Builders of small crawlers, model boats, aircraft and robots need a waterproof coreless digital micro servo that turns a steering arm or control surface to the angle commanded by their receiver. Models drive through puddles and stall against rocks, so the servo must survive wetting and short overloads. It must fit existing frames and horns.

The mounting frame is 3 mm thick, with a slot 23.5 mm long and 12.5 mm deep, open on one long side. The servo slides in sideways with its lead attached. Two 2 mm screws hold it, 28 mm apart on the slot's centreline. A set of horns must serve one, two and four linkages, and include a blank that users can drill.

| Need | Target or limit |
|---|---|
| Yearly volume | 50,000 |
| Stall torque at 7.4 V | 0.54 N·m (5.5 kg on a 10 mm arm) |
| Side load at the output's tip during stall | 54 N |
| Lasting torque | 0.18 N·m |
| Speed at 7.4 V, unloaded | 600°/s |
| Controlled travel | ±90° |
| Supply | 4.8 to 8.4 V DC |
| Length over all | 35 mm at most |
| Below the mounting face | 20 mm at most |
| Above it, with horn and screw | 18 mm at most |
| Output | 25-tooth micro spline, Ø4.9, M2 centre screw |
| Horn links, 0.9 mm wire | radii from 6 mm or less to 18 mm or more; one arm takes stall |
| Lead | about 150 mm, three cores, 2.54 mm socket, plus in the middle |
| Mass with horns, screws and plug | 20 g at most |
| Water | 0.2 m of fresh water for one minute |

# The design

**1. What stall does inside a 12 mm case**

The slot fixes the body at 23 × 12 mm. A label adds 0.1 mm to the width. With 0.85 mm cover walls, 10.3 mm is left across for gears. The hard case is 0.54 N·m with 54 N sideways on the spline's tip. Lasting load is a third of that torque, so stall sizes the strength and lasting load sizes the heat.

**2. Four gear stages on two axes**

An 8.5 × 12 mm coreless motor fits upright. It gives 4.3 mN·m at 1.6 A and turns at 24,500 rpm unloaded. Reaching 0.54 N·m takes a ratio of 126 before losses, and roughly twice that after four small meshes.

- Three stages would need 6.2:1 each. At 6 mm centres the wheel's pitch diameter is 12 × 6.2/7.2 = 10.3 mm, which fills the case before its teeth have tips.
- Four stages with a shaft each would spread over 5.4 + 3 × 6 = 23.4 mm, longer than the body.
- Four stages stacked on two axes fit. The teeth are 10:50, 12:48, 13:47 and 10:33, or 239:1.

Torque is 4.3 mN·m × 239 × 0.55 = 0.56 N·m, where 0.55 is the estimated efficiency with worn grease. Speed is 24,500/239 = 103 rpm, or 616°/s before drag.

Modules grow from 0.18 at the motor to 0.28 at the output, and face widths from 0.6 to 2.7 mm. The last mesh carries 0.54 N·m/4.6 mm = 117 N. The pressure on its flanks, still to be tested, is estimated at 2,100 MPa at stall and 1,200 MPa at lasting torque. Hard steel is needed, and stall must be short.

**3. Gears moulded with their pinions**

Each pinion starts at its wheel's face, only 0.3 mm from the next wheel. A hob has no room to run out there. Pressing separate pinions into wheels would add a joint to every gear. At 50,000 a year, metal injection moulding pays for its tools and makes each pair in one.

Gears 1 to 3 are 16MnCr5, reamed and then case hardened. They run in grease inside the sealed case. The output gear carries the wet spline, so it is hardened stainless 420. The motor pinion is 42CrMo4 left unhardened, because its 0.25 mm rim must stretch over the shaft.

**4. Holding the last mesh together**

The output runs in two bronze bushes, 8.35 mm apart between centres. With mesh force and side load pulling together, the upper one takes at most 124 × 5.0/8.35 + 54 × 13.85/8.35 = 164 N. Over 5.18 × 1.2 mm that is 26 MPa, which bronze accepts. A ball bearing of this height would risk dented races.

Gears 1 and 3 turn on a hardened Ø1.2 pin. Held only in the deck, it would see (117 × 5.25 − 43 × 2.9)/0.17 = 2,900 MPa at stall. The top cover therefore holds its other end.

Below the output gear, a Ø1.58 bearing-steel shaft serves as lower journal, axle for gear 2 and drive for the potentiometer. The potentiometer thus reads the output with no gear between.

**5. Stops that protect the potentiometer**

A lug on the output gear runs in a track in the top cover and meets its ends at ±95°. The potentiometer has about 210° of travel, so its own ends are never reached. The contact is 1.38 × 0.85 mm. At stall it carries 129 N, or 110 MPa, which is high for the cover's plastic. The controller therefore stops at ±90°. A knock can still drive the lug there, so its contact must be enlarged.

**6. A three-part case, sealed inboard of its screws**

Gears load from above; motor, potentiometer and board load from below. A middle case with a deck between them locates both sets. Two covers close it, and four 18 mm screws pass through to the top cover.

The mouldings are PA6-GF30. Aluminium would double the case's mass at equal walls.

- **Joints:** the groove is 0.55 mm high. A rubber cord squeezed by 16 % to fit it would have 0.10 mm of squeeze, and the 0.09 mm spread of a tuned moulding would use up nearly all of that. A bead of silicone sealant fills that spread instead. It passes inboard of the screws, so their holes stay outside the sealed room.
- **Output:** a 5 × 0.7 mm O-ring lies between a Ø5.18 journal and a Ø6.36 seat, squeezed by 16 %.
- **Lead:** an EPDM boot is clamped in the end wall. Hot melt cast behind it closes the gaps between the cores. The block is 3.2 mm high and the notch 2.5 mm, so a pull ends in the wall.

**7. Current, heat and wiring**

The board lies flat under the motor. Motor and potentiometer pins are soldered straight into it, which saves five wires. It carries the controller, a 3.3 V regulator and an H-bridge.

At 8.4 V the 4.6 Ω motor would draw 1.8 A, so current is limited to 1.6 A. After one second of stall it is cut to the lasting value. Lasting torque takes 0.4 to 0.5 A, about 1 W in the winding. There is no heat sink; the estimated winding temperature is near 100 °C in a cool room.

The three Ø1.1 cores leave low at one end, clear below the frame. There is no holding brake: the control loop and gear friction hold the angle.

**8. Horns that grip without play**

Acetal horns have a tapered socket, 0.03 mm tight on the spline, and an M2 screw holds them. Single, short, long, cross and disc horns give link radii from 4.6 to 20 mm.

Arms are 2 mm thick, except on the long and short horns. There, 2 mm would see 70 MPa in the long horn's windowed arm and 65 MPa in the short one's innermost hole at stall, against a yield near 65. Both have 3 mm arms, thickened towards the case, which still pass 2 mm above its collar.

**Making**

- Case parts: injection moulded. The seats for upper bush, gear pin and motor nose are reamed afterwards, since they set the gear centres.
- Gears: metal injection moulded; bores reamed before any hardening.
- Output journal: ground on an arbor in the shaft socket, so both run true.
- Sensor shaft: cut from wire, hardened, ground and given its flat.
- Bushes: turned from bronze bar.
- Boot: pressed in rubber. Horns: injection moulded.
- Bought: motor, potentiometer, O-ring, gear pin, shim, screws and plug.

**Assembly and service**

1. Mould the middle case round the lower bush, ream its seats and press in the gear pin.
2. Stack shim and gears 1, 2 and 3, with grease.
3. Press the sensor shaft into the output gear with retaining compound. Let it cure and lower both in.
4. Fit O-ring and upper bush in the top cover, lay the sealant and lower the cover on.
5. Turn over. Push the potentiometer on to the shaft, which centres it while its adhesive sets. Lay the lower bead.
6. Join lead, boot, motor, pinion and board, and put them in together. Solder the potentiometer.
7. Fit the bottom cover and screws, and let the sealant cure. Test travel, current and leaks, then apply the labels and fit the plug.

Horns change with one screw. Opening the case breaks the sealant, which must then be laid afresh.

**Check against the brief**

| Target | Verdict |
|---|---|
| 50,000 a year | not shown: the processes suit it, but cycle times and mould cavities have to be worked out |
| 0.54 N·m stall | missed when dry or hot: 0.56 estimated with worn grease, but about 0.45 if dry, and 0.56/1.31 = 0.43 with the winding at 100 °C. Both miss, so a stronger motor is needed |
| 54 N side load | to be tested; upper bush at 26 MPa |
| 0.18 N·m lasting | to be tested for heat |
| 600°/s | to be tested: 616 before drag, which may take only 2.6 %; beyond that the motor must turn faster |
| ±90° | met; stops at ±95° |
| 4.8 to 8.4 V | to be tested: 8.4 V is above the motor's nominal 7.4 V, and full torque needs 7.4 V |
| Frame and screws | met: 23 × 12.1 mm body, Ø2.2 holes 28 mm apart |
| Length 35 mm | met: 31.2 |
| Below 20, above 18 mm | met: 16.4 and 16.1 |
| Spline and M2 screw | met: 25 teeth, Ø4.89 mm at the foot, M2 thread 4 mm deep; existing horns are still to be tried |
| Link radii | met: 4.6 to 20 mm |
| One, two, four linkages; blank | met: single, short or long, and cross horns; the Ø17 disc has room to drill |
| Horns at stall on one arm | not shown for repeated or warm stalls; a single cool one passes by these sums, against a yield near 65 MPa: the long horn's 3 mm arm sees 57 × 2/3 = 38 MPa from its outer hole and 70 × 2/3 = 47 from its innermost; the short horn's innermost hole is pressed with 117 N/(0.9 × 3 mm) = 43 MPa. Of the 2 mm arms, the cross horn's come closest, with 50.5 N × 7.25 mm/6.45 mm³ = 57 MPa beside the hub, where sharp corners add to it: round them, and work out fatigue |
| Lead and plug | met: 152 mm from boot to plug, three cores, 2.54 mm pitch, plus in the middle |
| 20 g complete | to be weighed: estimates run from 15.8 to 17.5 g |
| 0.2 m of water | to be tested |

Two more points stay open. If all plays and position errors add up, the three finer meshes can lose their overlap between teeth; an estimated one servo in eight will have a mesh with a contact ratio below 1.2. The position zones of seats (0.04 mm) and bores (0.035 mm) must be tightened until every mesh keeps its overlap. Lost motion at the output is estimated at 1°; the buyer has yet to say whether that will do.

design.py (build123d, millimetres) builds the pieces and their assembly, and ends with product, the parts list, where each made piece names the folder of its shop programs. Its other words: bodies: what moves as one, the first standing still; joins: how the copies of a body hold; joints: a tree, each at 0 in the pose drawn; stops: copies that meet at the end of a range; couples: gears, screws, belts and cables; cables: drawn only; order: each copy with the way it comes from, and how far; show: about six seconds of the product at work; beside: lies by the product; in_place: wound, tied or threaded where it sits; yearly: how many are made in a year; spec: the ratings, loads, sizes and flows of such a product; drives: what moves each axis; tools: tool points with their payload; tolerances: datums, sizes and fits that matter, by piece. Part 1 of 2:

FILE: design.py
"""Waterproof coreless digital micro servo, 5.5 kg cm, with its horns and screws."""

import math
from collections import namedtuple

from build123d import *


# Case. Heights count from the base; the three mouldings share the middle of the footprint as their origin.
LENGTH, WIDTH, CORNER_R, EDGE_R, BLEND_R = 23, 12, 0.8, 0.25, 0.15
LOWER_JOINT, UPPER_JOINT, TOP = 5.7, 15.8, 21.8
DRAFT, SEAM = 0.5, 0.12
WALL, MIDDLE_WALL = 0.85, 1.7
TAB_SPAN, TAB_Z, TAB_T = 31.2, 16.4, 1.9
TAB_PITCH, TAB_HOLE, TAB_SLOT = 28, 2.2, 1  # mounting pattern of the micro servo class
TOWER_D, TOWER_TOP, COLLAR_D, COLLAR_TOP = 11.6, 25.5, 8.8, 26.5
SMALL_TOWER_D, SMALL_TOWER_TOP, PIN_BOSS_D, WEB_W, SPLINE_HOLE = 6.2, 25.1, 3, 1.4, 5.3
TOWER_BORE, SMALL_TOWER_BORE = 10, 4.5
LEAD_IN = 0.2  # chamfer at the mouth of seats
DRILL_POINT = 0.3  # in diameters: the cone at the end of a blind hole
SEAT_ZONE, BORE_ZONE = 0.04, 0.035  # positions of reamed seats and gear bores
HARD_BORE_BAND, MOULDED_BAND = [-0.005, 0.015], [-0.045, 0.045]  # what a hardened bore and a tuned mould hold

# Joints of the case: a lip of the middle case enters each cover, and a bead of sealant lies round it, inboard of the screws.
# The upper bead lies in a rebate of the top cover, the lower one in a groove of the middle case; the lip's play takes their spill.
# Four tongues hold the top cover across the case, and the gear pin sets it lengthwise.
LIP_PLAY, LIP_H, LIP_GAP = 0.1, 0.6, 7.8
TONGUE_XS, TONGUE_L, TONGUE_T, TONGUE_TOP, TONGUE_PLAY = (-7, 2.4), 1.2, 0.7, 17.5, 0.025
REBATE_W, REBATE_H = 0.48, 0.55
DECK_Z, DECK_T, DECK_TOP, POCKETS_Z = 15.9, 0.8, 16.7, 11.4  # the first mesh runs in a well, whose floor is DECK_Z
WELL_GAP, PINION_WELL_D, WELL_MOUTH = 0.15, 3.8, 1.6
CORED_L, CORED_W, CORED_Y = 3.8, 2.2, 3.2  # hollows that keep the web between the pockets even
SCREW_X, SCREW_Y, BOSS_R = 10.15, 4.65, 1.5
SCREW_D, SCREW_L, SCREW_HEAD_D, SCREW_HEAD_H, SCREW_SEAT = 1.2, 18, 1.8, 0.7, 1
SCREW_PITCH, SCREW_CLEAR, SCREW_PILOT, PILOT_DEPTH = 0.3, 1.3, 1, 4.2
SCREWS = [(sx * SCREW_X, sy * SCREW_Y) for sx in (1, -1) for sy in (1, -1)]

# Gear train, 239:1 in four stages, run in PTFE-filled lithium grease. z is the underside of the teeth, h their width,
# and thin the mesh's backlash, which comes off the wheel. Both stacks stand on their thrust faces and can rise by END_PLAY,
# which is half of the gap between wheels that overlap.
Gear = namedtuple("Gear", "teeth module shift thin z h")
PRESSURE_ANGLE, RUN_PLAY, SEAT_PLAY, PRESS, BREAK = 20, 0.02, 0.01, 0.01, 0.1
HUB_PRESS = 0.015  # the motor pinion and the output gear on their shafts: these fits carry torque
END_PLAY, WHEEL_GAP = 0.15, 0.3
TIP_CUT, DEDENDUM = 0.06, 1.3  # in modules: the pinions' shortened tips, and the depth of a fully rounded root
SHIM_BORE, SHIM_D, SHIM_T = 1.3, 3, 0.2
MOTOR_PINION = Gear(10, 0.18, 0.45, 0, 15.8, 1.3)
WHEEL_1 = Gear(50, 0.18, -0.45, 0.03, DECK_Z + SHIM_T, 0.6)
WHEEL_2 = Gear(48, 0.2, -0.5, 0.03, WHEEL_1.z + WHEEL_1.h + WHEEL_GAP, 0.8)
WHEEL_3 = Gear(47, 0.2, -0.55, 0.03, WHEEL_2.z + WHEEL_2.h + WHEEL_GAP, 1.4)
OUTPUT = Gear(33, 0.28, -0.52, 0.02, WHEEL_3.z + WHEEL_3.h + WHEEL_GAP, 2.7)
PINION_1 = Gear(12, 0.2, 0.5, 0, WHEEL_1.z + WHEEL_1.h, WHEEL_2.h + 2 * WHEEL_GAP)
PINION_2 = Gear(13, 0.2, 0.55, 0, WHEEL_2.z + WHEEL_2.h, WHEEL_3.h + 2 * WHEEL_GAP)
PINION_3 = Gear(10, 0.28, 0.45, 0, WHEEL_3.z + WHEEL_3.h, OUTPUT.h + WHEEL_GAP + BREAK)
STAGES = [(MOTOR_PINION, WHEEL_1), (PINION_1, WHEEL_2), (PINION_2, WHEEL_3), (PINION_3, OUTPUT)]
OUTPUT_X, CENTRES = 5.6, 6
PIN_X = OUTPUT_X - CENTRES
MOTOR_X = PIN_X - WHEEL_1.module * (WHEEL_1.teeth + MOTOR_PINION.teeth) / 2
THRUST_D, THRUST_H = 2.2, 0.1  # the plain end of pinion 3, which faces the cover
ROOF_Z = PINION_3.z + PINION_3.h + THRUST_H + END_PLAY
PIN_D, PIN_L, PIN_Z, PIN_ROOM = 1.2, 12, 12.9, 0.2
SENSOR_BORE, SENSOR_L, SENSOR_GRIP, SENSOR_FLAT, SENSOR_FLAT_L = 1.6, 11, 3, 0.3, 2.7
SENSOR_D, SENSOR_Z = SENSOR_BORE - RUN_PLAY, OUTPUT.z + SENSOR_GRIP - SENSOR_L
BUSH_D, BUSH_L, BUSH_FLANGE_D, BUSH_FLANGE_T = 2.4, 2.5, 3.6, 0.5
SPIGOT_H, SPIGOT_PLAY = 0.4, 0.2  # the lower bush reaches into gear 2, and keeps it in place until the sensor shaft comes
BUSH_Z = WHEEL_2.z + SPIGOT_H - BUSH_L

# Output: the 25T micro servo spline with an M2 centre thread.
SPLINE_TEETH, SPLINE_D, SPLINE_ROOT, SPLINE_LAND, SPLINE_TOP, SPLINE_CHAMFER = 25, 4.9, 4.35, 0.18, 30, 0.4
HORN_THREAD, HORN_PITCH, HORN_SINK = 2, 0.4, 2.5
HORN_THREAD_L, HORN_DRILL_L = 4, 5
TRAVEL, STOP = 90, 95  # the controller's travel, and where the lug meets the ends of its track in the top cover
SHOULDER_D, SHOULDER_H, LUG_R, LUG_ANGLE, STOP_BORE = 6.2, 1.2, 4.88, 20, 7  # the lug is as high as the thrust shoulder
SHOULDER_Z = OUTPUT.z + OUTPUT.h + SHOULDER_H
TRACK_TOP = SHOULDER_Z + WHEEL_GAP
UPPER_BORE, UPPER_SEAT, UPPER_PRESS, UPPER_L = 5.2, 6.8, 0.05, 1.3  # upper bush
UPPER_Z = SHOULDER_Z + END_PLAY
JOURNAL_D, JOURNAL_TOP, JOURNAL_LEAD = UPPER_BORE - RUN_PLAY, 26.3, 0.4
# O-ring 5 x 0.7 between the upper bush and the collar's lip, squeezed by 16 %; in its seat it still clears the spline
SEAL_BORE, SEAL_CORD, SEAL_SEAT, SEAL_L = 5, 0.7, 6.36, 0.9
SEAL_Z = UPPER_Z + UPPER_L

# Motor, potentiometer and board
MOTOR_D, MOTOR_L, MOTOR_NOSE_D, MOTOR_NOSE_H, MOTOR_SHAFT_D, MOTOR_SHAFT_L = 8.5, 12, 3, 0.6, 1, 2
MOTOR_PIN_DS, MOTOR_PIN_Y, MOTOR_PIN_L = (0.8, 0.5), 2.7, 1.6  # the plus pin is too thick for the minus pin's hole
COIL_D, COIL_T, COIL_L, AIR_GAP = 7.3, 0.35, 8, 0.15
MOTOR_Z = DECK_Z - DECK_T
POT_D, POT_H, POT_FLAT, POT_ROTOR_D = 8, 3, 3.5, 3.4
POT_PIN_Y, POT_PIN_PITCH, POT_PIN_W, POT_PIN_T, POT_PIN_L = 3.2, 1.4, 0.4, 0.25, 10
WIPER_D, WIPER_T, POT_FLOAT, POT_GRIP, POT_LEAD_IN = 5.8, 1, 0.25, 0.01, 0.3  # the rotor floats further each way than the output
MOTOR_GAP, POT_GAP = 0.1, 0.2  # room for adhesive; the nose centres the motor, and the sensor shaft the potentiometer
BOARD_L, BOARD_W, BOARD_T, BOARD_CORNER, BOARD_Z = 19.2, 9.8, 0.8, 2.2, 1.95
BOARD_TOP = BOARD_Z + BOARD_T
POST_X, POST_L, PEG_L, PEG_PLAY = 6.1, 2, 0.9, 0.1  # two posts of the middle case bear on the board, with pegs in its notches
LEDGE_XS, LEDGE_Y, LEDGE_T, LEDGE_DROPS = (4.8, -6.6), 4.4, 0.8, (0.1, 0.3)
LEAD_PAD_X, LEAD_PAD_PITCH, LEAD_PAD_HOLE = 6.5, 1.7, 0.7
POT_PAD_HOLE, MOTOR_PAD_PLAY = 0.7, 0.2
MOTOR_PADS = [(MOTOR_X, k * MOTOR_PIN_Y) for k in (1, -1)]
LEAD_PADS = [(LEAD_PAD_X, k * LEAD_PAD_PITCH) for k in (-1, 0, 1)]  # ground, plus, signal
POT_PADS = [(OUTPUT_X + k * POT_PIN_PITCH, POT_PIN_Y) for k in (-1, 0, 1)]  # +3V3, wiper, ground
PAD_L, PAD_W, PAD_T = 6.5, 3.6, 0.5

# Lead, boot and plug
CORE_D, LEAD_Z = 1.1, 4.6
NOTCH_W, NOTCH_Z, NOTCH_DRAFT = 4.4, 3.2, 5
BOOT_BASE_W, BOOT_BASE_H, BOOT_BASE_L = 6, 3.8, 1.7
BOOT_NOSE_W, BOOT_NOSE_H, BOOT_L = 4.9, 2.5, 3.1
BOOT_FLANGE_W, BOOT_FLANGE_T, NECK_SQUEEZE, CORE_SQUEEZE = 5.8, 0.8, 0.15, 0.1
HOOK_W, HOOK_H, HOOK_PLAY = 4.3, 1, 0.15  # the flange reaches so far past the notch's floor and past the lower bead
HOOK_TOP = LOWER_JOINT + REBATE_H + HOOK_H
FLANGE_X = LENGTH / 2 - WALL - 0.02  # the inside of the end wall at the notch
POTTING_L, POTTING_H = 1.2, 3.2
PLUG_L, PLUG_W, PLUG_T, PLUG_PITCH = 14, 7.9, 2.6, 2.54  # JR servo socket
PLUG_GRIP_L, PLUG_STEP, LATCH_X, LATCH_L, LATCH_W, LATCH_WINDOW_L = 5, 0.1, 5.8, 2.8, 1.1, 4.6
LOOP_X, LOOP_R, PLUG_Y = 44, 11, 47.5
PLUG_X = LOOP_X + LOOP_R
CONTACT_L, CONTACT_W = 11, 1.5

# Labels, left unprinted; the side label follows the walls' draft but is drawn flat
FILM_T = 0.1
SIDE_LABEL_L, SIDE_LABEL_H, SIDE_LABEL_Z = 20.6, 13.8, 8.7
TOP_LABEL_L, TOP_LABEL_W, TOP_LABEL_X = 6.2, 10, -7.2
LABEL_R = 0.5

# Horns, with the arm's outer face on z = 0, and the loose screws; they are sized to the spline and the tabs
HORN_HUB_D, HORN_H, ARM_T, THICK_ARM_T, ARM_TIP_D = 6.9, 4.2, 2, 3, 4  # the short and long horns need the thick arms at stall
SOCKET_DEPTH, SOCKET_GRIP, HORN_HOLE, HORN_RECESS_D, HORN_RECESS_H = 2.7, 0.03, 2.3, 4.4, 0.6
LINK_HOLE, LINK_PITCH = 1, 2.2
SINGLE_REACH, SHORT_REACH, LONG_REACH, CROSS_REACH = 12, 9, 20, 10.7
SHORT_ROOT_W, CROSS_ROOT_W = 6, 4.6
WINDOW_FROM, WINDOW_TO, WINDOW_W, WINDOW_END_W = 3.9, 10.8, 2.2, 1.6
DISC_D, DISC_HOLES_R = 17, 6
MOUNT_SCREW_D, MOUNT_SCREW_L, MOUNT_FLANGE_D = 2, 9, 4.7
HORN_SCREW_L, HORN_SCREW_HEAD_D, HORN_SCREW_HEAD_H = 4, 4, 1.6  # ISO 7045 M2
ROW_X, ROW_Y = -20, -52

UP = (Align.CENTER, Align.CENTER, Align.MIN)
DOWN = (Align.CENTER, Align.CENTER, Align.MAX)


def level(z):
    return Plane.XY.offset(z)


def polar(r, degrees):
    return r * math.cos(math.radians(degrees)), r * math.sin(math.radians(degrees))


def lean(height):
    """How far a drafted wall moves in over a height."""
    return height * math.tan(math.radians(DRAFT))


def footprint(length=LENGTH):
    with BuildSketch() as outline:
        RectangleRounded(length, WIDTH, CORNER_R)
    return outline.sketch


def room(inset=0.0):
    """The inside of a cover, between its walls and screw bosses, drawn in by inset."""
    inward = max(inset, 0)
    with BuildSketch() as outline:
        Rectangle(LENGTH - 2 * (WALL + inward), WIDTH - 2 * (WALL + inward))
        with Locations(*SCREWS):
            Circle(BOSS_R + inward, mode=Mode.SUBTRACT)
        fillet(outline.vertices(), 0.4)
        if inset < 0:
            offset(amount=-inset)
    return outline.sketch


def sector(radius, half_angle):
    """A slice of a disc, even about +x."""
    with BuildSketch() as outline:
        with BuildLine():
            Polyline(polar(radius, half_angle), (0, 0), polar(radius, -half_angle))
            ThreePointArc(polar(radius, -half_angle), (radius, 0), polar(radius, half_angle))
        make_face()
    return outline.sketch


def notch(squeeze=0.0):
    """The boot's seat in the end wall, as y and z; the boot's neck is larger all round by its squeeze."""
    half, floor, top = NOTCH_W / 2 + squeeze, NOTCH_Z - squeeze, LOWER_JOINT + squeeze
    flare = (top - floor) * math.tan(math.radians(NOTCH_DRAFT))
    with BuildSketch() as outline:
        Polygon((-half, floor), (half, floor), (half + flare, top), (-half - flare, top), align=None)
        fillet(outline.vertices().group_by(Axis.Y)[0], 1 + squeeze)
    return outline.sketch


def tip_d(gear):
    return gear.module * (gear.teeth + 2 + 2 * gear.shift - (2 * TIP_CUT if gear.shift > 0 else 0))


def root_d(gear):
    return gear.module * (gear.teeth - 2 * DEDENDUM + 2 * gear.shift)


def pressure_at(gear, r):
    """The involute's pressure angle at radius r, in radians; under the base circle the flank is radial."""
    return math.acos(min(gear.module * gear.teeth / 2 * math.cos(math.radians(PRESSURE_ANGLE)) / r, 1))


def half_tooth(gear, r):
    """Half the angle that an involute tooth takes at radius r."""
    pressure, here = math.radians(PRESSURE_ANGLE), pressure_at(gear, r)
    thickness = gear.module * (math.pi / 2 + 2 * gear.shift * math.tan(pressure)) - gear.thin
    return math.degrees(thickness / (gear.module * gear.teeth) + math.tan(pressure) - pressure - math.tan(here) + here)


def foot_r(gear):
    """Where the flank ends, so that one arc touches both flanks of a gap and the root circle."""
    low, high = root_d(gear) / 2, tip_d(gear) / 2
    for _ in range(30):
        r = (low + high) / 2
        gap = math.radians(180 / gear.teeth - half_tooth(gear, r))
        slope = gap + pressure_at(gear, r)
        floor = r * math.cos(gap) - r * math.sin(gap) * (1 - math.sin(slope)) / math.cos(slope)
        low, high = (r, high) if floor < root_d(gear) / 2 else (low, r)
    return r


def teeth(gear):
    """A gear's outline with a tooth on +x; the roots are fully rounded."""
    root, foot, tip, pitch = root_d(gear) / 2, foot_r(gear), tip_d(gear) / 2, 360 / gear.teeth
    radii = [foot + (tip - foot) * (k / 4) ** 1.5 for k in range(5)]
    edges = []
    for k in range(gear.teeth):
        rising, falling = ([Vector(*polar(r, k * pitch + side * half_tooth(gear, r))) for r in radii] for side in (-1, 1))
        following = polar(foot, (k + 1) * pitch - half_tooth(gear, foot))
        edges += [Edge.make_spline(rising),
                  Edge.make_three_point_arc(rising[-1], polar(tip, k * pitch), falling[-1]),
                  Edge.make_spline(falling[::-1]),
                  Edge.make_three_point_arc(falling[0], polar(root, (k + 0.5) * pitch), following)]
    return Face(Wire(edges))


def meshed(turn, gear, mate, way):
    """The turn of a mate that lies in the direction way, so that its gaps take the teeth of a gear that stands at turn."""
    return (way + 180 + 180 / mate.teeth - (turn - way) * gear.teeth / mate.teeth) % (360 / mate.teeth)


def spline(z, grip=0.0):
    """The serration of the output at height z; it tapers by its draft, and a horn's socket is smaller by its grip."""
    less = 0.01 + 2 * lean(z - JOURNAL_TOP) + grip
    pitch, tip, root = 360 / SPLINE_TEETH, (SPLINE_D - less) / 2, (SPLINE_ROOT - less) / 2
    land, floor = math.degrees(SPLINE_LAND / SPLINE_D), math.degrees(SPLINE_LAND / 2 / SPLINE_ROOT)
    tooth = ((root, floor - pitch / 2), (tip, -land), (tip, land), (root, pitch / 2 - floor))
    with BuildSketch() as outline:
        Polygon(*[polar(r, k * pitch + a) for k in range(SPLINE_TEETH) for r, a in tooth], align=None)
    return outline.sketch


def turned(*points):
    """A half section (radius, z) to revolve about z."""
    with BuildSketch(Plane.XZ) as section:
        Polygon(*points, align=None)
    return section.sketch


def seat(x, d, mouth, floor, lead=LEAD_IN):
    """A round seat on the centre line, from its chamfered mouth to its floor."""
    step = math.copysign(lead, floor - mouth)
    with BuildPart() as hole:
        revolve(turned((0, mouth), (d / 2 + lead / 2, mouth), (d / 2, mouth + step), (d / 2, floor), (0, floor)), Axis.Z)
    return Pos(x, 0) * hole.part


def drill_for(ream):
    """The stock drill that leaves a reamer about 0.1."""
    return round(math.floor((ream - 0.07) / 0.05 + 0.01) * 0.05, 2)


def reamed(x, d, mouth, floor):
    """A blind reamed seat on the centre line, with its drill's point beyond the floor."""
    r, way = drill_for(d) / 2, math.copysign(1, floor - mouth)
    with BuildPart() as hole:
        add(seat(0, d, mouth, floor))
        revolve(turned((0, floor), (r, floor), (0, floor + way * 2 * r * DRILL_POINT)), Axis.Z)
    return Pos(x, 0) * hole.part


def tower(x, d, foot, top):
    """A drafted round tower on the top cover, blended into the face at its foot, with a rounded rim."""
    r, sunk = d / 2, foot - WALL / 2
    with BuildPart() as drum:
        with BuildSketch(Plane.XZ) as section:
            with BuildLine():
                Polyline((r, foot + BLEND_R), (r - lean(top - foot), top), (0, top), (0, sunk), (r + BLEND_R, sunk), (r + BLEND_R, foot))
                RadiusArc((r + BLEND_R, foot), (r, foot + BLEND_R), BLEND_R)
            make_face()
            fillet(section.vertices().group_by(Axis.Y)[-1].sort_by(Axis.X)[-1], EDGE_R)
        revolve(axis=Axis.Z)
    return Pos(x, 0) * drum.part


def make_top_cover():
    with BuildPart() as cover:
        # Box, with the towers over the output gear and the gear pin; the mould parts under the tabs
        extrude(level(TAB_Z) * footprint(), TOP - TAB_Z, taper=DRAFT)
        fillet(cover.edges().group_by(Axis.Z)[-1], EDGE_R)
        add(tower(OUTPUT_X, TOWER_D, TOP, TOWER_TOP))
        add(tower(OUTPUT_X, COLLAR_D, TOWER_TOP, COLLAR_TOP))
        add(tower(PIN_X, SMALL_TOWER_D, TOP, SMALL_TOWER_TOP))
        add(tower(PIN_X, PIN_BOSS_D, SMALL_TOWER_TOP, COLLAR_TOP))
        with BuildPart() as web:
            with Locations((PIN_X + PIN_BOSS_D / 2, 0, SMALL_TOWER_TOP)):
                Box(WEB_W, WEB_W, COLLAR_TOP - EDGE_R / 2 - SMALL_TOWER_TOP, align=UP)
            fillet(web.edges().filter_by(Axis.X).group_by(Axis.Z)[-1], EDGE_R)
        extrude(level(TAB_Z) * footprint(), COLLAR_TOP, taper=DRAFT, mode=Mode.INTERSECT)
        # Slotted tabs with rounded edges, blended into the end walls, and the skirt below them
        with BuildPart() as tabs:
            extrude(level(TAB_Z) * footprint(TAB_SPAN), TAB_T, taper=DRAFT)
            fillet(tabs.edges().group_by(Axis.Z)[-1], BLEND_R)
            with BuildSketch(level(TAB_Z)):
                with GridLocations(TAB_PITCH, 0, 2, 1):
                    Circle(TAB_HOLE / 2)
                with GridLocations(TAB_SPAN, 0, 2, 1):
                    Rectangle(TAB_SPAN - TAB_PITCH, TAB_SLOT)
            extrude(amount=TAB_T, mode=Mode.SUBTRACT)
        with BuildSketch(Plane.XZ):
            with Locations((LENGTH / 2 - lean(TAB_T + BLEND_R), TAB_Z + TAB_T)):
                Rectangle(2 * BLEND_R, 2 * BLEND_R)
                with Locations((BLEND_R, BLEND_R)):
                    Circle(BLEND_R, mode=Mode.SUBTRACT)
            mirror(about=Plane.YZ)
        extrude(amount=WIDTH / 2 - CORNER_R, both=True)
        extrude(level(UPPER_JOINT) * footprint(), TAB_Z - UPPER_JOINT)
        # Gear room and the sealant's rebate
        extrude(level(UPPER_JOINT) * room(), TOP - WALL - UPPER_JOINT, taper=DRAFT, mode=Mode.SUBTRACT)
        extrude(level(UPPER_JOINT) * room(-REBATE_W), REBATE_H, mode=Mode.SUBTRACT)
        with BuildSketch(level(TOP - WALL)):
            with Locations((OUTPUT_X, 0)):
                Circle(TOWER_BORE / 2)
            with Locations((PIN_X, 0)):
                Circle(SMALL_TOWER_BORE / 2)
        extrude(amount=ROOF_Z - TOP + WALL, mode=Mode.SUBTRACT)
        # The lug's track, whose two ends are the stops
        extrude(Pos(OUTPUT_X, 0, ROOF_Z) * sector(TOWER_BORE / 2, STOP + LUG_ANGLE), TRACK_TOP - ROOF_Z, dir=(0, 0, 1), mode=Mode.SUBTRACT)
        with Locations((OUTPUT_X, 0, ROOF_Z)):
            Cylinder(STOP_BORE / 2, TRACK_TOP - ROOF_Z, align=UP, mode=Mode.SUBTRACT)
        # The seats of bush and pin set the last mesh, so they are reamed in one jig
        add(seat(OUTPUT_X, UPPER_SEAT, TRACK_TOP, SEAL_Z, 1.5 * BREAK), mode=Mode.SUBTRACT)
        add(reamed(PIN_X, PIN_D + SEAT_PLAY, ROOF_Z, PIN_Z + PIN_L + PIN_ROOM), mode=Mode.SUBTRACT)
        # The O-ring's seat and the screws' pilots
        with Locations((OUTPUT_X, 0, SEAL_Z)):
            Cylinder(SEAL_SEAT / 2, SEAL_L, align=UP, mode=Mode.SUBTRACT)
            Cylinder(SPLINE_HOLE / 2, COLLAR_TOP - SEAL_Z, align=UP, mode=Mode.SUBTRACT)
        with Locations(*[(x, y, UPPER_JOINT) for x, y in SCREWS]):
            Cylinder(SCREW_PILOT / 2, PILOT_DEPTH, align=UP, mode=Mode.SUBTRACT)
            Cone(SCREW_CLEAR / 2, SCREW_PILOT / 2, SCREW_PITCH, align=UP, mode=Mode.SUBTRACT)
    return cover.part


def pot_outline(play=0.0):
    """The potentiometer's body, with the flat that keys it."""
    with BuildSketch() as outline:
        Circle((POT_D + play) / 2)
        with Locations((-POT_FLAT - play / 2, 0)):
            Rectangle(POT_D, POT_D, align=(Align.MAX, Align.CENTER), mode=Mode.SUBTRACT)
    return outline.sketch


def bush_insert():
    return Pos(OUTPUT_X, 0, BUSH_Z) * make_lower_bush()


def make_middle_case():
    height, hollow, lip_y = UPPER_JOINT - LOWER_JOINT, MIDDLE_WALL - WALL, WIDTH / 2 - WALL - LIP_PLAY
    with BuildPart() as case:
        extrude(level(LOWER_JOINT) * footprint(), height, taper=DRAFT)
        # The lower bead's groove, the lower lip, and the deck, whose rim is the upper lip
        extrude(level(LOWER_JOINT) * room(-REBATE_W), REBATE_H, mode=Mode.SUBTRACT)
        extrude(level(LOWER_JOINT - LIP_H) * room(LIP_PLAY), DECK_TOP - LOWER_JOINT + LIP_H)
        chamfer(case.edges().group_by(Axis.Z)[0] + case.edges().group_by(Axis.Z)[-1], BREAK)
        with BuildPart() as tongues:
            with Locations(*[(x, WIDTH / 2 - WALL - TONGUE_PLAY, UPPER_JOINT) for x in TONGUE_XS]):
                Box(TONGUE_L, TONGUE_T, TONGUE_TOP - UPPER_JOINT, align=(Align.CENTER, Align.MAX, Align.MIN))
            chamfer(tongues.edges().filter_by(Axis.X).group_by(Axis.Z)[-1].group_by(Axis.Y)[-1], 1.5 * LEAD_IN)
            mirror(about=Plane.XZ)
        # The well of wheel 1 and the motor's pinion, open to the lower bush
        with BuildSketch(level(DECK_Z)):
            with Locations((PIN_X, 0)):
                Circle(tip_d(WHEEL_1) / 2 + WELL_GAP)
                Rectangle(CENTRES, WELL_MOUTH, align=(Align.MIN, Align.CENTER))
            with Locations((MOTOR_X, 0)):
                Circle(PINION_WELL_D / 2)
        extrude(amount=DECK_TOP - DECK_Z, mode=Mode.SUBTRACT)
        # The lip is relieved beside the motor, and beside the boot, whose flange hooks behind the end wall
        with Locations((LENGTH / 2, 0, LOWER_JOINT), (-LENGTH / 2, 0, LOWER_JOINT)):
            Box(LIP_GAP, LIP_GAP, LIP_H, align=DOWN, mode=Mode.SUBTRACT)
        with Locations((FLANGE_X, 0, HOOK_TOP + HOOK_PLAY)):
            Box(BOOT_FLANGE_T + POTTING_L, HOOK_W + 2 * HOOK_PLAY, HOOK_TOP, align=(Align.MAX, Align.CENTER, Align.MAX), mode=Mode.SUBTRACT)
        # Room for the board's parts, and above it the pockets of motor and potentiometer
        with BuildPart(mode=Mode.SUBTRACT) as wiring:
            extrude(level(LOWER_JOINT - LIP_H) * room(hollow), POCKETS_Z - LOWER_JOINT + LIP_H)
            draft(wiring.faces().sort_by(Axis.Z)[1:-1], level(LOWER_JOINT - LIP_H), DRAFT)
        with Locations((MOTOR_X, 0, MOTOR_Z)):
            Cone((MOTOR_D + MOTOR_GAP) / 2 + lean(MOTOR_L), (MOTOR_D + MOTOR_GAP) / 2, MOTOR_L, align=DOWN, mode=Mode.SUBTRACT)
        extrude(Pos(OUTPUT_X, 0, POCKETS_Z) * pot_outline(POT_GAP), POT_H, taper=DRAFT, mode=Mode.SUBTRACT)
        with BuildPart(mode=Mode.PRIVATE) as cored:
            with BuildSketch(level(POCKETS_Z)) as plan:
                with Locations((PIN_X, -CORED_Y)):
                    Trapezoid(CORED_L, CORED_W, 58)
                fillet(plan.vertices(), 0.4)
            extrude(amount=MOTOR_Z - POCKETS_Z)
            draft(cored.faces().sort_by(Axis.Z)[1:-1], level(POCKETS_Z), DRAFT)
            mirror(about=Plane.XZ)
        add(cored.part, mode=Mode.SUBTRACT)
        # Two posts hold the board down, and their pegs clock it, and the motor with it
        with BuildPart():
            post_t, peg_t = lip_y - (WIDTH / 2 - MIDDLE_WALL), lip_y - BOARD_W / 2 + PEG_L / 2
            with Locations((POST_X, lip_y, LOWER_JOINT)):
                Box(POST_L, post_t, LOWER_JOINT - BOARD_TOP, align=(Align.CENTER, Align.MAX, Align.MAX))
            with BuildSketch(level(BOARD_TOP)):
                with Locations((POST_X, BOARD_W / 2)):
                    Circle(PEG_L / 2)
                with Locations((POST_X, lip_y)):
                    Rectangle(POST_L, peg_t, align=(Align.CENTER, Align.MIN), mode=Mode.SUBTRACT)
            extrude(amount=-BOARD_T)
            mirror(about=Plane.XZ)
        # The lower bush stands in the mould
        add(bush_insert(), mode=Mode.SUBTRACT)
        with Locations((OUTPUT_X, 0, POCKETS_Z)):
            Cylinder(SENSOR_BORE / 2 + LEAD_IN, DECK_TOP - POCKETS_Z, align=UP, mode=Mode.SUBTRACT)
        # The seats of gear pin and motor nose set the meshes, so they are reamed in one jig that stands on the bush
        add(reamed(PIN_X, PIN_D - PRESS, DECK_Z, PIN_Z), mode=Mode.SUBTRACT)
        add(seat(MOTOR_X, MOTOR_NOSE_D + SEAT_PLAY, MOTOR_Z, DECK_Z), mode=Mode.SUBTRACT)
        # Screw holes, cored from both ends
        with Locations(*[(x, y, LOWER_JOINT + height / 2) for x, y in SCREWS]):
            Cone(SCREW_CLEAR / 2, SCREW_CLEAR / 2 + lean(height / 2), height / 2, align=UP, mode=Mode.SUBTRACT)
            Cone(SCREW_CLEAR / 2 + lean(height / 2), SCREW_CLEAR / 2, height / 2, align=DOWN, mode=Mode.SUBTRACT)
    return case.part


def make_bottom_cover():
    with BuildPart() as cover:
        extrude(Plane((0, 0, LOWER_JOINT), (1, 0, 0), (0, 0, -1)) * footprint(), LOWER_JOINT, taper=DRAFT)
        fillet(cover.edges().group_by(Axis.Z)[0], EDGE_R * 0.6)
        chamfer(cover.edges().group_by(Axis.Z)[-1], SEAM)
        # Room for the board, and the boot's notch
        extrude(Plane((0, 0, LOWER_JOINT), (1, 0, 0), (0, 0, -1)) * room(), LOWER_JOINT - WALL, taper=DRAFT, mode=Mode.SUBTRACT)
        extrude(Plane.YZ.offset(LENGTH / 2 - 2 * WALL) * notch(), 2 * WALL, mode=Mode.SUBTRACT)
        # Four ledges lie just under the board's edges, two of them below the middle case's posts
        reach = (WIDTH - WALL) / 2 - LEDGE_Y
        for x, drop in zip(LEDGE_XS, LEDGE_DROPS):
            with Locations((x, 0, WALL)):
                with GridLocations(0, 2 * LEDGE_Y + reach, 1, 2):
                    Box(LEDGE_T, reach, BOARD_Z - drop - WALL, align=UP)
        # Sunk screw heads
        with Locations(*SCREWS):
            Cylinder(SCREW_CLEAR / 2, LOWER_JOINT, align=UP, mode=Mode.SUBTRACT)
            Cylinder(SCREW_HEAD_D / 2 + 0.05, SCREW_SEAT, align=UP, mode=Mode.SUBTRACT)
    return cover.part


def make_sealant_bead():
    """As cured: it fills five sixths of its groove and sticks to both mouldings.."""
    with BuildPart() as bead:
        extrude(room(-REBATE_W), REBATE_H)
        extrude(room(), REBATE_H, mode=Mode.SUBTRACT)
    return bead.part


def boot_section(x, w, h):
    with BuildSketch(Plane.YZ.offset(x)) as section:
        RectangleRounded(w, h, 0.45 * h)
    return section.sketch


def lead_way(squeeze=CORE_SQUEEZE):
    """The passage that grips the three cores of the ribbon, as y and z."""
    with BuildSketch() as outline:
        with GridLocations(CORE_D, 0, 3, 1):
            Circle((CORE_D - squeeze) / 2)
        Rectangle(2 * CORE_D, 0.3 * CORE_D)
    return outline.sketch


def make_cable_boot():
    """The origin lies on the lead's axis, in the outer face of the end wall."""
    inner = FLANGE_X - LENGTH / 2
    with BuildPart() as boot:
        loft([boot_section(0, BOOT_BASE_W, BOOT_BASE_H), boot_section(BOOT_BASE_L, BOOT_BASE_W - 0.2, BOOT_BASE_H - 0.1)], ruled=True)
        loft([boot_section(BOOT_BASE_L, BOOT_BASE_W - 0.5, BOOT_BASE_H - 0.4),
              boot_section((BOOT_BASE_L + BOOT_L) / 2, BOOT_NOSE_W + 0.15, BOOT_NOSE_H + 0.2),
              boot_section(BOOT_L, BOOT_NOSE_W, BOOT_NOSE_H)])
        fillet(boot.edges().group_by(Axis.X)[-1], EDGE_R)
        # The neck is squeezed between the notch and the middle case, and the flange hooks behind both walls
        extrude(Pos(inner, 0, -LEAD_Z) * (Plane.YZ * notch(NECK_SQUEEZE)), -inner, dir=(1, 0, 0))
        with BuildSketch(Plane.YZ.offset(inner)):
            with Locations((0, NOTCH_Z - HOOK_H - LEAD_Z)):
                for w, top in ((BOOT_FLANGE_W, LOWER_JOINT), (HOOK_W, HOOK_TOP)):
                    RectangleRounded(w, top - NOTCH_Z + HOOK_H, 0.5, align=(Align.CENTER, Align.MIN))
        extrude(amount=-BOOT_FLANGE_T)
        extrude(Plane.YZ * lead_way(), 2 * BOOT_L, both=True, mode=Mode.SUBTRACT)
    return boot.part


def make_lead_potting():
    """Hot melt cast round the cores against the boot's flange: it closes the cusps between them, and is too high to pass the notch,
    so a pull on the lead ends in the case's wall. The origin lies on the lead's axis, in the flange's face.."""
    with BuildPart() as potting:
        with BuildSketch(Plane.YZ):
            RectangleRounded(HOOK_W, POTTING_H, 0.5)
            add(lead_way(0), mode=Mode.SUBTRACT)
        extrude(amount=-POTTING_L)
    return potting.part


def make_output_gear():
    """Gear, stop lug, journal and spline in one piece; the origin lies in the gear's underside."""
    shoulder, journal, top = (z - OUTPUT.z for z in (SHOULDER_Z, JOURNAL_TOP, SPLINE_TOP))
    with BuildPart() as gear:
        # Teeth, the thrust shoulder, and the stop lug in the sector that never meshes
        extrude(teeth(OUTPUT), OUTPUT.h)
        Cylinder(SHOULDER_D / 2, shoulder, align=UP)
        extrude(sector(LUG_R, LUG_ANGLE), shoulder, dir=(0, 0, 1))
        # Journal for the upper bush and the O-ring, which a 20 degree cone leads on to it
        r = JOURNAL_D / 2
        revolve(turned((0, 0), (r, 0), (r, journal - JOURNAL_LEAD), (SPLINE_D / 2, journal), (0, journal)), Axis.Z)
        with BuildPart():
            loft([level(z - OUTPUT.z) * spline(z) for z in (JOURNAL_TOP, SPLINE_TOP)], ruled=True)
            revolve(turned((0, 0), (SPLINE_D / 2, 0), (SPLINE_D / 2, top - SPLINE_CHAMFER), (SPLINE_ROOT / 2 - 0.06, top), (0, top)), Axis.Z, mode=Mode.INTERSECT)
        # M2 for the horn screw; the hole is blind, so that no water passes
        drill, sink = (HORN_THREAD - HORN_PITCH) / 2, HORN_SINK / 2
        revolve(turned((0, top), (sink, top), (HORN_THREAD / 2, top - sink + HORN_THREAD / 2), (HORN_THREAD / 2, top - HORN_THREAD_L), (drill, top - HORN_THREAD_L),
                       (drill, top - HORN_DRILL_L), (0, top - HORN_DRILL_L - 2 * drill * DRILL_POINT)), Axis.Z, mode=Mode.SUBTRACT)
        # The sensor shaft is pressed in from below
        add(reamed(0, SENSOR_D - HUB_PRESS, 0, SENSOR_GRIP), mode=Mode.SUBTRACT)
    return gear.part


def make_sensor_shaft():
    """A plain hardened pin with no shoulder: it is the output's lower journal and gear 2's axle, and its flat,
    which faces the lug, turns the potentiometer. The origin lies in its lower end.."""
    with BuildPart() as shaft:
        Cylinder(SENSOR_D / 2, SENSOR_L, align=UP)
        chamfer(shaft.edges().filter_by(GeomType.CIRCLE), LEAD_IN)
        with Locations((SENSOR_D / 2 - SENSOR_FLAT, 0)):
            Box(SENSOR_D, SENSOR_D, SENSOR_FLAT_L, align=(Align.MIN, Align.CENTER, Align.MIN), mode=Mode.SUBTRACT)
    return shaft.part


def spur(*gears):
    """One gear, or a pinion on its wheel."""
    with BuildPart() as piece:
        for gear in gears:
            extrude(level(gear.z - gears[0].z) * teeth(gear), gear.h)
    return piece.part


def gear_bore(d, bottom, top):
    """The half section of a bore with both mouths chamfered."""
    r = d / 2
    return turned((0, bottom), (r + BREAK, bottom), (r, bottom + BREAK), (r, top - BREAK), (r + BREAK, top), (0, top))


def make_motor_pinion():
    """The ends of its teeth are chamfered, since it slides into mesh from below."""
    r, h = tip_d(MOTOR_PINION) / 2, MOTOR_PINION.h
    with BuildPart() as pinion:
        add(spur(MOTOR_PINION))
        revolve(turned((r + BREAK, h - 1.5 * LEAD_IN), (r + BREAK, h), (r - LEAD_IN, h)), Axis.Z, mode=Mode.SUBTRACT)
        revolve(gear_bore(MOTOR_SHAFT_D - HUB_PRESS, 0, h), Axis.Z, mode=Mode.SUBTRACT)
    return pinion.part


def make_first_gear():
    with BuildPart() as gear:
        add(spur(WHEEL_1, PINION_1))
        revolve(gear_bore(PIN_D + RUN_PLAY, 0, WHEEL_1.h + PINION_1.h), Axis.Z, mode=Mode.SUBTRACT)
    return gear.part


def make_second_gear():
    with BuildPart() as gear:
        add(spur(WHEEL_2, PINION_2))
        Cylinder((BUSH_D + SPIGOT_PLAY) / 2, SPIGOT_H, align=UP, mode=Mode.SUBTRACT)
        revolve(gear_bore(SENSOR_BORE, SPIGOT_H, WHEEL_2.h + PINION_2.h), Axis.Z, mode=Mode.SUBTRACT)
    return gear.part


def make_third_gear():
    height = WHEEL_3.h + PINION_3.h + THRUST_H
    with BuildPart() as gear:
        add(spur(WHEEL_3, PINION_3))
        Cylinder(THRUST_D / 2, height, align=UP)
        revolve(gear_bore(PIN_D + RUN_PLAY, 0, height), Axis.Z, mode=Mode.SUBTRACT)
    return gear.part


def make_lower_bush():
    """The output's lower bearing. Its top takes the thrust of gear 2 and the output, and its flange is buried in the deck.."""
    with BuildPart() as bush:
        Cylinder(BUSH_FLANGE_D / 2, BUSH_FLANGE_T, align=UP)
        Cylinder(BUSH_D / 2, BUSH_L, align=UP)
        chamfer(bush.edges().sort_by(Axis.Z)[-1], BREAK)
        Hole(SENSOR_BORE / 2)
    return bush.part


def make_upper_bush():
    """The output's main bearing, pressed into the top cover: its top closes the O-ring's seat, and its underside takes a pull on the horn.."""
    with BuildPart() as bush:
        Cylinder((UPPER_SEAT + UPPER_PRESS) / 2, UPPER_L, align=UP)
        chamfer(bush.edges().sort_by(Axis.Z)[-1], BREAK)
        Hole(UPPER_BORE / 2)
        Cone(UPPER_BORE / 2 + BREAK, UPPER_BORE / 2, BREAK, align=UP, mode=Mode.SUBTRACT)
    return bush.part


def make_gear_pin():
    with BuildPart() as pin:
        Cylinder(PIN_D / 2, PIN_L, align=UP)
        chamfer(pin.edges().filter_by(GeomType.CIRCLE), 0.15)
    return pin.part


def make_thrust_shim():
    with BuildPart() as shim:
        Cylinder(SHIM_D / 2, SHIM_T, align=UP)
        Hole(SHIM_BORE / 2)
    return shim.part


def make_shaft_seal():
    with BuildPart() as seal:
        Torus((SEAL_BORE + SEAL_CORD) / 2, SEAL_CORD / 2)
    return seal.part


def make_motor_can():
    """Shell, fixed inner magnet and brush cap. The front face lies on z = 0; two solder pins stand out of the cap.
    The cap is open behind the shaft, so that an anvil pin takes the force while the pinion is pressed on."""
    with BuildPart() as can:
        Cylinder(MOTOR_D / 2, MOTOR_L, align=DOWN)
        fillet(can.edges().filter_by(GeomType.CIRCLE), 0.3)
        Cylinder(MOTOR_NOSE_D / 2, MOTOR_NOSE_H, align=UP)
        for (_, y), d in zip(MOTOR_PADS, MOTOR_PIN_DS):
            with Locations((0, y, -MOTOR_L)):
                Cylinder(d / 2, MOTOR_PIN_L, align=DOWN)
        revolve(cup(AIR_GAP), Axis.Z, mode=Mode.SUBTRACT)
        Hole((MOTOR_SHAFT_D + RUN_PLAY) / 2)
    return can.part


def cup(gap=0.0):
    """Half section of the self-supporting winding on its commutator hub."""
    outer, inner, rim, hub = COIL_D / 2 + gap, COIL_D / 2 - COIL_T - gap, gap - 1, -1 - COIL_L
    return turned((0, hub + gap), (inner, hub + gap), (inner, rim), (outer, rim), (outer, hub - 1 - gap), (0, hub - 1 - gap))


def make_motor_rotor():
    with BuildPart() as rotor:
        with Locations((0, 0, MOTOR_SHAFT_L)):
            Cylinder(MOTOR_SHAFT_D / 2, MOTOR_SHAFT_L + MOTOR_L - 0.8, align=DOWN)
        chamfer(rotor.edges().group_by(Axis.Z)[-1], 0.1)
        revolve(cup(), Axis.Z)
    return rotor.part


def make_potentiometer():
    """Its three long pins are soldered straight into the board."""
    with BuildPart() as body:
        extrude(pot_outline(), POT_H)
        chamfer(body.edges().group_by(Axis.Z)[-1], LEAD_IN)
        Hole((POT_ROTOR_D + RUN_PLAY) / 2)
        with Locations((0, 0, POT_H / 2)):
            Cylinder(WIPER_D / 2 + 0.1, WIPER_T + 2 * POT_FLOAT, mode=Mode.SUBTRACT)
        with Locations((0, POT_PIN_Y)):
            with GridLocations(POT_PIN_PITCH, 0, 3, 1):
                Box(POT_PIN_W, POT_PIN_T, POT_PIN_L, align=DOWN)
    return body.part


def d_hole(wider=0.0):
    with BuildSketch() as outline:
        Circle((SENSOR_D - POT_GRIP) / 2 + wider)
        with Locations((SENSOR_D / 2 - SENSOR_FLAT + wider, 0)):
            Rectangle(SENSOR_D, 2 * SENSOR_D, align=(Align.MIN, Align.CENTER), mode=Mode.SUBTRACT)
    return outline.sketch


def make_potentiometer_rotor():
    """Hub and wiper disc; the sensor shaft's flat is a light push fit in it, behind a lead-in."""
    top = POT_H - POT_FLOAT
    with BuildPart() as rotor:
        with Locations((0, 0, POT_H / 2)):
            Cylinder(POT_ROTOR_D / 2, POT_H - 2 * POT_FLOAT)
            Cylinder(WIPER_D / 2, WIPER_T)
        extrude(d_hole(), POT_H, mode=Mode.SUBTRACT)
        loft([level(top - POT_LEAD_IN) * d_hole(), level(top) * d_hole(POT_LEAD_IN)], ruled=True, mode=Mode.SUBTRACT)
    return rotor.part


def board_outline():
    with BuildSketch() as outline:
        Rectangle(BOARD_L, BOARD_W)
        chamfer(outline.vertices(), BOARD_CORNER)  # clears the screw bosses
        with Locations((POST_X, BOARD_W / 2), (POST_X, -BOARD_W / 2)):
            Circle((PEG_L + PEG_PLAY) / 2, mode=Mode.SUBTRACT)
    return outline.sketch


def make_control_board():
    with BuildPart() as board:
        extrude(board_outline(), BOARD_T)
        for pads, d in ((LEAD_PADS, LEAD_PAD_HOLE), (POT_PADS, POT_PAD_HOLE)):
            with Locations(*pads):
                Hole(d / 2)
        for pad, d in zip(MOTOR_PADS, MOTOR_PIN_DS):
            with Locations(pad):
                Hole((d + MOTOR_PAD_PLAY) / 2)
    return board.part


def film(length, width, thickness):
    with BuildPart() as piece:
        with BuildSketch():
            RectangleRounded(length, width, LABEL_R)
        extrude(amount=thickness)
    return piece.part


def make_insulating_pad():
    return film(PAD_L, PAD_W, PAD_T)


def make_side_label():
    return film(SIDE_LABEL_L, SIDE_LABEL_H, FILM_T)


def make_top_label():
    return film(TOP_LABEL_L, TOP_LABEL_W, FILM_T)


def cross_recess(top, span):
    """The two crossed blades of a screw's recess."""
    with BuildPart() as recess:
        for plane in (Plane.XZ, Plane.YZ):
            with BuildSketch(plane):
                Polygon((-span / 2, top), (-span / 6, top - span / 2), (span / 6, top - span / 2), (span / 2, top), align=None)
            extrude(amount=span / 9, both=True)
    return recess.part


def pan_screw(d, length, head_d, head_h, point, flange_d=None):
    """The head bears on z = 0."""
    with BuildPart() as screw:
        Cylinder(head_d / 2, head_h, align=UP)
        fillet(screw.edges().sort_by(Axis.Z)[-1], head_h / 2)
        if flange_d:
            Cylinder(flange_d / 2, head_h / 4, align=UP)
        revolve(turned((0, 0), (d / 2, 0), (d / 2, point - length), (max(d / 2 - point, 0.1), -length), (0, -length)), Axis.Z)
        add(cross_recess(head_h, head_d * 0.55), mode=Mode.SUBTRACT)
    return screw.part


def make_case_screw():
    return pan_screw(SCREW_D, SCREW_L, SCREW_HEAD_D, SCREW_HEAD_H, 0.2)


def make_horn_screw():
    return pan_screw(HORN_THREAD, HORN_SCREW_L, HORN_SCREW_HEAD_D, HORN_SCREW_HEAD_H, 0.24)


def make_mounting_screw():
    return pan_screw(MOUNT_SCREW_D, MOUNT_SCREW_L, 3.5, 1.5, 1.5, MOUNT_FLANGE_D)

def make_plug_housing():
    """The cores enter at x = 0 and the receiver's pins at the far end; two cut edges key it, and a latch in a window holds each contact."""
    along = (Align.MIN, Align.CENTER, Align.MIN)
    with BuildPart() as housing:
        Box(PLUG_L, PLUG_W - 2 * PLUG_STEP, PLUG_T, align=along)
        chamfer(housing.edges().filter_by(Axis.X).group_by(Axis.Z)[0], 0.5)
        Box(PLUG_GRIP_L, PLUG_W, PLUG_T, align=along)
        with GridLocations(0, PLUG_PITCH, 1, 3):
            with Locations((0, 0, PLUG_T / 2)):
                Box(PLUG_L - 1, CONTACT_W, CONTACT_W, align=(Align.MIN, Align.CENTER, Align.CENTER), mode=Mode.SUBTRACT)
                Box(PLUG_L, 0.9, 0.9, align=(Align.MIN, Align.CENTER, Align.CENTER), mode=Mode.SUBTRACT)
            with Locations((LATCH_X, 0, (PLUG_T + CONTACT_W) / 2)):
                Box(LATCH_WINDOW_L, CONTACT_W, PLUG_T, align=along, mode=Mode.SUBTRACT)
                Box(LATCH_L, LATCH_W, (PLUG_T - CONTACT_W) / 2, align=along)
    return housing.part


def make_plug_contact():
    with BuildPart() as contact:
        Box(CONTACT_L, CONTACT_W, CONTACT_W, align=(Align.MAX, Align.CENTER, Align.CENTER))
        Box(CONTACT_L / 2, 0.7, 0.7, align=(Align.MAX, Align.CENTER, Align.CENTER), mode=Mode.SUBTRACT)
    return contact.part


def arms(reach, count, root_d=HORN_HUB_D):
    """Tapered arms with round tips, evenly spaced round the hub."""
    slope = math.degrees(math.acos((root_d - ARM_TIP_D) / 2 / reach))
    (rx, ry), (tx, ty) = polar(root_d / 2, slope), polar(ARM_TIP_D / 2, slope)
    with BuildSketch() as outline:
        Circle(HORN_HUB_D / 2)
        with PolarLocations(0, count):
            Polygon((rx, ry), (rx, -ry), (reach + tx, -ty), (reach + tx, ty), align=None)
        with PolarLocations(reach, count):
            Circle(ARM_TIP_D / 2)
    return outline.sketch


def horn(outline, count, radii, arm_t=ARM_T, windows=False):
    """A horn with link holes at these radii on each of count arms; its socket has the 25T spline's taper, and pushes on tight."""
    with BuildPart() as piece:
        extrude(outline, arm_t)
        with Locations((0, 0, arm_t)):
            Cone((HORN_HUB_D - BREAK) / 2, HORN_HUB_D / 2 - BREAK, HORN_H - arm_t, align=UP)
        loft([level(HORN_H - SOCKET_DEPTH + down) * spline(SPLINE_TOP - down, SOCKET_GRIP) for down in (0, SOCKET_DEPTH)], ruled=True, mode=Mode.SUBTRACT)
        add(seat(0, SPLINE_D + BREAK, HORN_H, HORN_H - 1.5 * LEAD_IN), mode=Mode.SUBTRACT)
        Cylinder(HORN_RECESS_D / 2, HORN_RECESS_H, align=UP, mode=Mode.SUBTRACT)
        Hole(HORN_HOLE / 2)
        for r in radii:
            with PolarLocations(r, count):
                Hole(LINK_HOLE / 2)
        if windows:
            with BuildSketch() as slots:
                with PolarLocations(0, count):
                    Polygon((WINDOW_FROM, WINDOW_W / 2), (WINDOW_FROM, -WINDOW_W / 2), (WINDOW_TO, -WINDOW_END_W / 2), (WINDOW_TO, WINDOW_END_W / 2), align=None)
                fillet(slots.vertices(), 0.3)
            extrude(amount=arm_t, mode=Mode.SUBTRACT)
    return piece.part


def links(reach, holes):
    return [reach - k * LINK_PITCH for k in range(holes)]


def make_single_horn():
    return horn(arms(SINGLE_REACH, 1), 1, links(SINGLE_REACH, 4))


def make_short_horn():
    return horn(arms(SHORT_REACH, 2, SHORT_ROOT_W), 2, links(SHORT_REACH, 3), THICK_ARM_T)


def make_long_horn():
    return horn(arms(LONG_REACH, 2), 2, links(LONG_REACH, 4), THICK_ARM_T, windows=True)


def make_cross_horn():
    return horn(arms(CROSS_REACH, 4, CROSS_ROOT_W), 4, links(CROSS_REACH, 3))


def make_disc_horn():
    with BuildSketch() as disc:
        Circle(DISC_D / 2)
    return horn(disc.sketch, 4, [DISC_HOLES_R])


def lying(x, y, head_d, d, length):
    tilt = math.degrees(math.atan((head_d - d) / 2 / length))
    return Pos(x, y, head_d / 2 * math.cos(math.radians(tilt))) * Rot(tilt - 90, 0, 0)


GEAR_3_TURN = meshed(0, OUTPUT, PINION_3, 180)
GEAR_2_TURN = meshed(GEAR_3_TURN, WHEEL_3, PINION_2, 0)
GEAR_1_TURN = meshed(GEAR_2_TURN, WHEEL_2, PINION_1, 180)
MOTOR_TURN = meshed(GEAR_1_TURN, WHEEL_1, MOTOR_PINION, 180)

if __name__ == "__main__":
    bead, case_screw, mounting_screw, contact = make_sealant_bead(), make_case_screw(), make_mounting_screw(), make_plug_contact()
    assembly = Compound(children=[
        Location((0, 0, 0)) * make_middle_case(),  # Middle case-1
        Location((0, 0, 0)) * make_top_cover(),  # Top cover-1
        Location((0, 0, 0)) * make_bottom_cover(),  # Bottom cover-1
        Location((0, 0, UPPER_JOINT)) * bead,  # Sealant bead-1
        Location((0, 0, LOWER_JOINT)) * bead,  # Sealant bead-2
        *[Location((x, y, SCREW_SEAT), (180, 0, 0)) * case_screw for x, y in SCREWS],  # Case screw
        Location((LENGTH / 2, 0, LEAD_Z)) * make_cable_boot(),  # Cable boot-1
        Location((FLANGE_X - BOOT_FLANGE_T, 0, LEAD_Z)) * make_lead_potting(),  # Lead potting-1
        Location((OUTPUT_X, 0, OUTPUT.z)) * make_output_gear(),  # Output gear-1
        Location((OUTPUT_X, 0, SENSOR_Z)) * make_sensor_shaft(),  # Sensor shaft-1
        Location((OUTPUT_X, 0, UPPER_Z)) * make_upper_bush(),  # Upper bush-1
        Location((OUTPUT_X, 0, SEAL_Z + SEAL_L / 2)) * make_shaft_seal(),  # Shaft seal-1
        Location((OUTPUT_X, 0, BUSH_Z)) * make_lower_bush(),  # Lower bush-1
        Location((PIN_X, 0, PIN_Z)) * make_gear_pin(),  # Gear pin-1
        Location((PIN_X, 0, DECK_Z)) * make_thrust_shim(),  # Thrust shim-1
        Location((PIN_X, 0, WHEEL_3.z), GEAR_3_TURN) * make_third_gear(),  # Third gear-1
        Location((OUTPUT_X, 0, WHEEL_2.z), GEAR_2_TURN) * make_second_gear(),  # Second gear-1
        Location((PIN_X, 0, WHEEL_1.z), GEAR_1_TURN) * make_first_gear(),  # First gear-1
        Location((MOTOR_X, 0, MOTOR_PINION.z), MOTOR_TURN) * make_motor_pinion(),  # Motor pinion-1
        Location((MOTOR_X, 0, MOTOR_Z)) * make_motor_can(),  # Motor can-1
        Location((MOTOR_X, 0, MOTOR_Z)) * make_motor_rotor(),  # Motor rotor-1
        Location((OUTPUT_X, 0, POCKETS_Z)) * make_potentiometer(),  # Potentiometer-1
        Location((OUTPUT_X, 0, POCKETS_Z)) * make_potentiometer_rotor(),  # Potentiometer rotor-1
        Location((MOTOR_X, 0, MOTOR_Z - MOTOR_L - PAD_T)) * make_insulating_pad(),  # Insulating pad-1
        Location((0, 0, BOARD_Z)) * make_control_board(),  # Control board-1
        Location((0, -WIDTH / 2, SIDE_LABEL_Z), (90, 0, 0)) * make_side_label(),  # Side label-1
        Location((TOP_LABEL_X, 0, TOP)) * make_top_label(),  # Top label-1
        Location((PLUG_X, PLUG_Y, 0), 90) * make_plug_housing(),  # Plug housing-1
        *[Location((PLUG_X + k * PLUG_PITCH, PLUG_Y + PLUG_L - 1, PLUG_T / 2), 90) * contact for k in (-1, 0, 1)],  # Plug contact
        lying(ROW_X - 38, ROW_Y, HORN_SCREW_HEAD_D, HORN_THREAD, HORN_SCREW_L) * make_horn_screw(),  # Horn screw-1
        *[lying(ROW_X - x, ROW_Y + 5, MOUNT_FLANGE_D, MOUNT_SCREW_D, MOUNT_SCREW_L) * mounting_screw for x in (32.5, 26.5)],  # Mounting screw
        Location((ROW_X - 11, ROW_Y + 4.5, 0)) * make_short_horn(),  # Short horn-1
        Location((ROW_X + 18, ROW_Y + 4.5, 0), 180) * make_single_horn(),  # Single horn-1
        Location((ROW_X, ROW_Y - 4.5, 0)) * make_long_horn(),  # Long horn-1
        Location((ROW_X + 32, ROW_Y, 0), 45) * make_disc_horn(),  # Disc horn-1
        Location((ROW_X + 52, ROW_Y, 0), 45) * make_cross_horn(),  # Cross horn-1
    ])


def lead_core(k):
    y, floor, end, x = k * CORE_D, CORE_D / 2, LENGTH / 2 + BOOT_L, PLUG_X - k * PLUG_PITCH
    way = [((*LEAD_PADS[k + 1], BOARD_TOP + CORE_D), (1, -0.5 * k, 0.8)),
           ((FLANGE_X - BOOT_FLANGE_T - POTTING_L, y, LEAD_Z), (1, 0, 0)),
           ((end, y, LEAD_Z), (1, 0, 0)),
           ((end + 4, y, LEAD_Z - 0.7), (1, 0, -0.3)),
           ((end + 16, y, floor), (1, 0, 0))]
    for quarter, layer in enumerate((0, 0, 0, 1, 1, 1)):
        dx, dy = polar(1, 90 * quarter)
        way.append(((LOOP_X + (LOOP_R - y) * dy, LOOP_R - (LOOP_R - y) * dx, floor + layer * CORE_D), (dx, dy, 0)))
    way += [((PLUG_X - y, PLUG_Y - 10, floor), (0, 1, 0)),
            ((x, PLUG_Y, PLUG_T / 2), (0, 1, 0)),
            ((x, PLUG_Y + PLUG_L - 1 - CONTACT_L, PLUG_T / 2), (0, 1, 0))]
    return [["case", list(at), list(heading)] for at, heading in way]


def spindle(name, x, z):
    return {"name": name, "type": "hinge", "on": "case", "moves": name, "at": [x, 0, z], "axis": [0, 0, 1]}


def stage(follows, drive, gears, between):
    small, large = gears
    return {"follows": follows, "drive": drive, "ratio": -large.teeth / small.teeth, "between": between}


def true_bore(wheel, d):
    return {"datums": [[tip_d(wheel) / 4, 0, 0], [tip_d(wheel) / 2, 0, wheel.h / 2]],
            "features": [{"at": [0, 0, wheel.h + 0.5], "d": d, "size": HARD_BORE_BAND, "position": BORE_ZONE}]}


def put(*copies, way=1, travel=12):
    return {"put": list(copies), "from": [0, 0, way], "travel": travel}


CASE = {"material": "PA6-GF30", "finish": "#26262a plastic"}
HORN = {"material": "acetal (POM)", "finish": "#e4e4ea plastic"}
LABEL = {"material": "PET", "finish": "#26262a plastic"}
GEAR_STEEL = {"material": "case-hardening steel 16MnCr5", "finish": "steel"}
BRONZE = {"material": "phosphor bronze", "finish": "bronze"}
MOTOR = "coreless DC motor 8.5 x 12, shaft 1 h5, open end cap, 7.4 V, 24500 rpm, stall 0.0043 N m at 1.6 A"
POT = "servo potentiometer 5k linear, 8 x 3, 210 deg, floating hollow D rotor, long pins"
PLUG = "JR servo plug, 3-way socket, 2.54 pitch, 3 A"
LOOSE = ["Single horn-1", "Short horn-1", "Long horn-1", "Disc horn-1", "Cross horn-1", "Horn screw-1", "Mounting screw-1", "Mounting screw-2"]

product = {
    "name": "Waterproof coreless digital micro servo, 5.5 kg cm",
    "yearly": 50000,
    "pieces": {
        "Top cover": {"folder": "top_cover", **CASE},
        "Middle case": {"folder": "middle_case", **CASE},
        "Bottom cover": {"folder": "bottom_cover", **CASE},
        "Cable boot": {"folder": "cable_boot", "material": "rubber EPDM", "finish": "black rubber"},
        "Output gear": {"folder": "output_gear", "material": "stainless steel 420", "finish": "stainless steel"},
        "Sensor shaft": {"folder": "sensor_shaft", "material": "bearing steel 100Cr6", "finish": "steel"},
        "Upper bush": {"folder": "upper_bush", **BRONZE},
        "Lower bush": {"folder": "lower_bush", **BRONZE},
        "Motor pinion": {"folder": "motor_pinion", "material": "alloy steel 42CrMo4", "finish": "steel"},
        "First gear": {"folder": "first_gear", **GEAR_STEEL},
        "Second gear": {"folder": "second_gear", **GEAR_STEEL},
        "Third gear": {"folder": "third_gear", **GEAR_STEEL},
        "Control board": {"folder": "control_board", "material": "FR4", "finish": "green"},
        "Insulating pad": {"folder": "insulating_pad", "material": "foam", "finish": "black foam"},
        "Side label": {"folder": "side_label", **LABEL},
        "Top label": {"folder": "top_label", **LABEL},
        "Single horn": {"folder": "single_horn", **HORN},
        "Short horn": {"folder": "short_horn", **HORN},
        "Long horn": {"folder": "long_horn", **HORN},
        "Disc horn": {"folder": "disc_horn", **HORN},
        "Cross horn": {"folder": "cross_horn", **HORN},
        # A bought unit's piece has the material of its main part
        "Motor can": {"bought": MOTOR, "material": "steel, nickel plated", "finish": "nickel", "grams": 3.05},
        "Motor rotor": {"bought": MOTOR, "material": "copper", "finish": "copper", "grams": 0.55},
        "Potentiometer": {"bought": POT, "material": "PBT-GF30", "finish": "#4f9a4a plastic", "grams": 0.35},
        "Potentiometer rotor": {"bought": POT, "material": "acetal (POM)", "finish": "white plastic", "grams": 0.06},
        "Shaft seal": {"bought": "ORING 5x0.7"},
        "Sealant bead": {"bought": "neutral-cure RTV silicone sealant, dispensed bead", "material": "silicone", "finish": "black rubber", "grams": 0.02},
        "Lead potting": {"bought": "polyamide hot-melt adhesive, cast on the lead", "material": "polyamide hot melt", "finish": "black plastic", "grams": 0.015},
        "Gear pin": {"bought": "hardened dowel pin 1.2 x 12, steel, ground", "material": "bearing steel 100Cr6", "finish": "steel", "grams": 0.11},
        "Thrust shim": {"bought": "shim ring 1.3 x 3 x 0.2, stainless", "material": "stainless steel 304", "finish": "steel", "grams": 0.008},
        "Case screw": {"bought": "thread-forming pan head screw 1.2 x 18, cross recess, stainless", "material": "stainless steel 304", "finish": "stainless steel", "grams": 0.15,
                       "threads": [{"male": True, "d": SCREW_D, "pitch": -SCREW_PITCH, "from": [0, 0, 5 - SCREW_L], "to": [0, 0, -SCREW_L]}]},
        "Horn screw": {"bought": "ISO7045 M2x4", "finish": "blackened steel"},
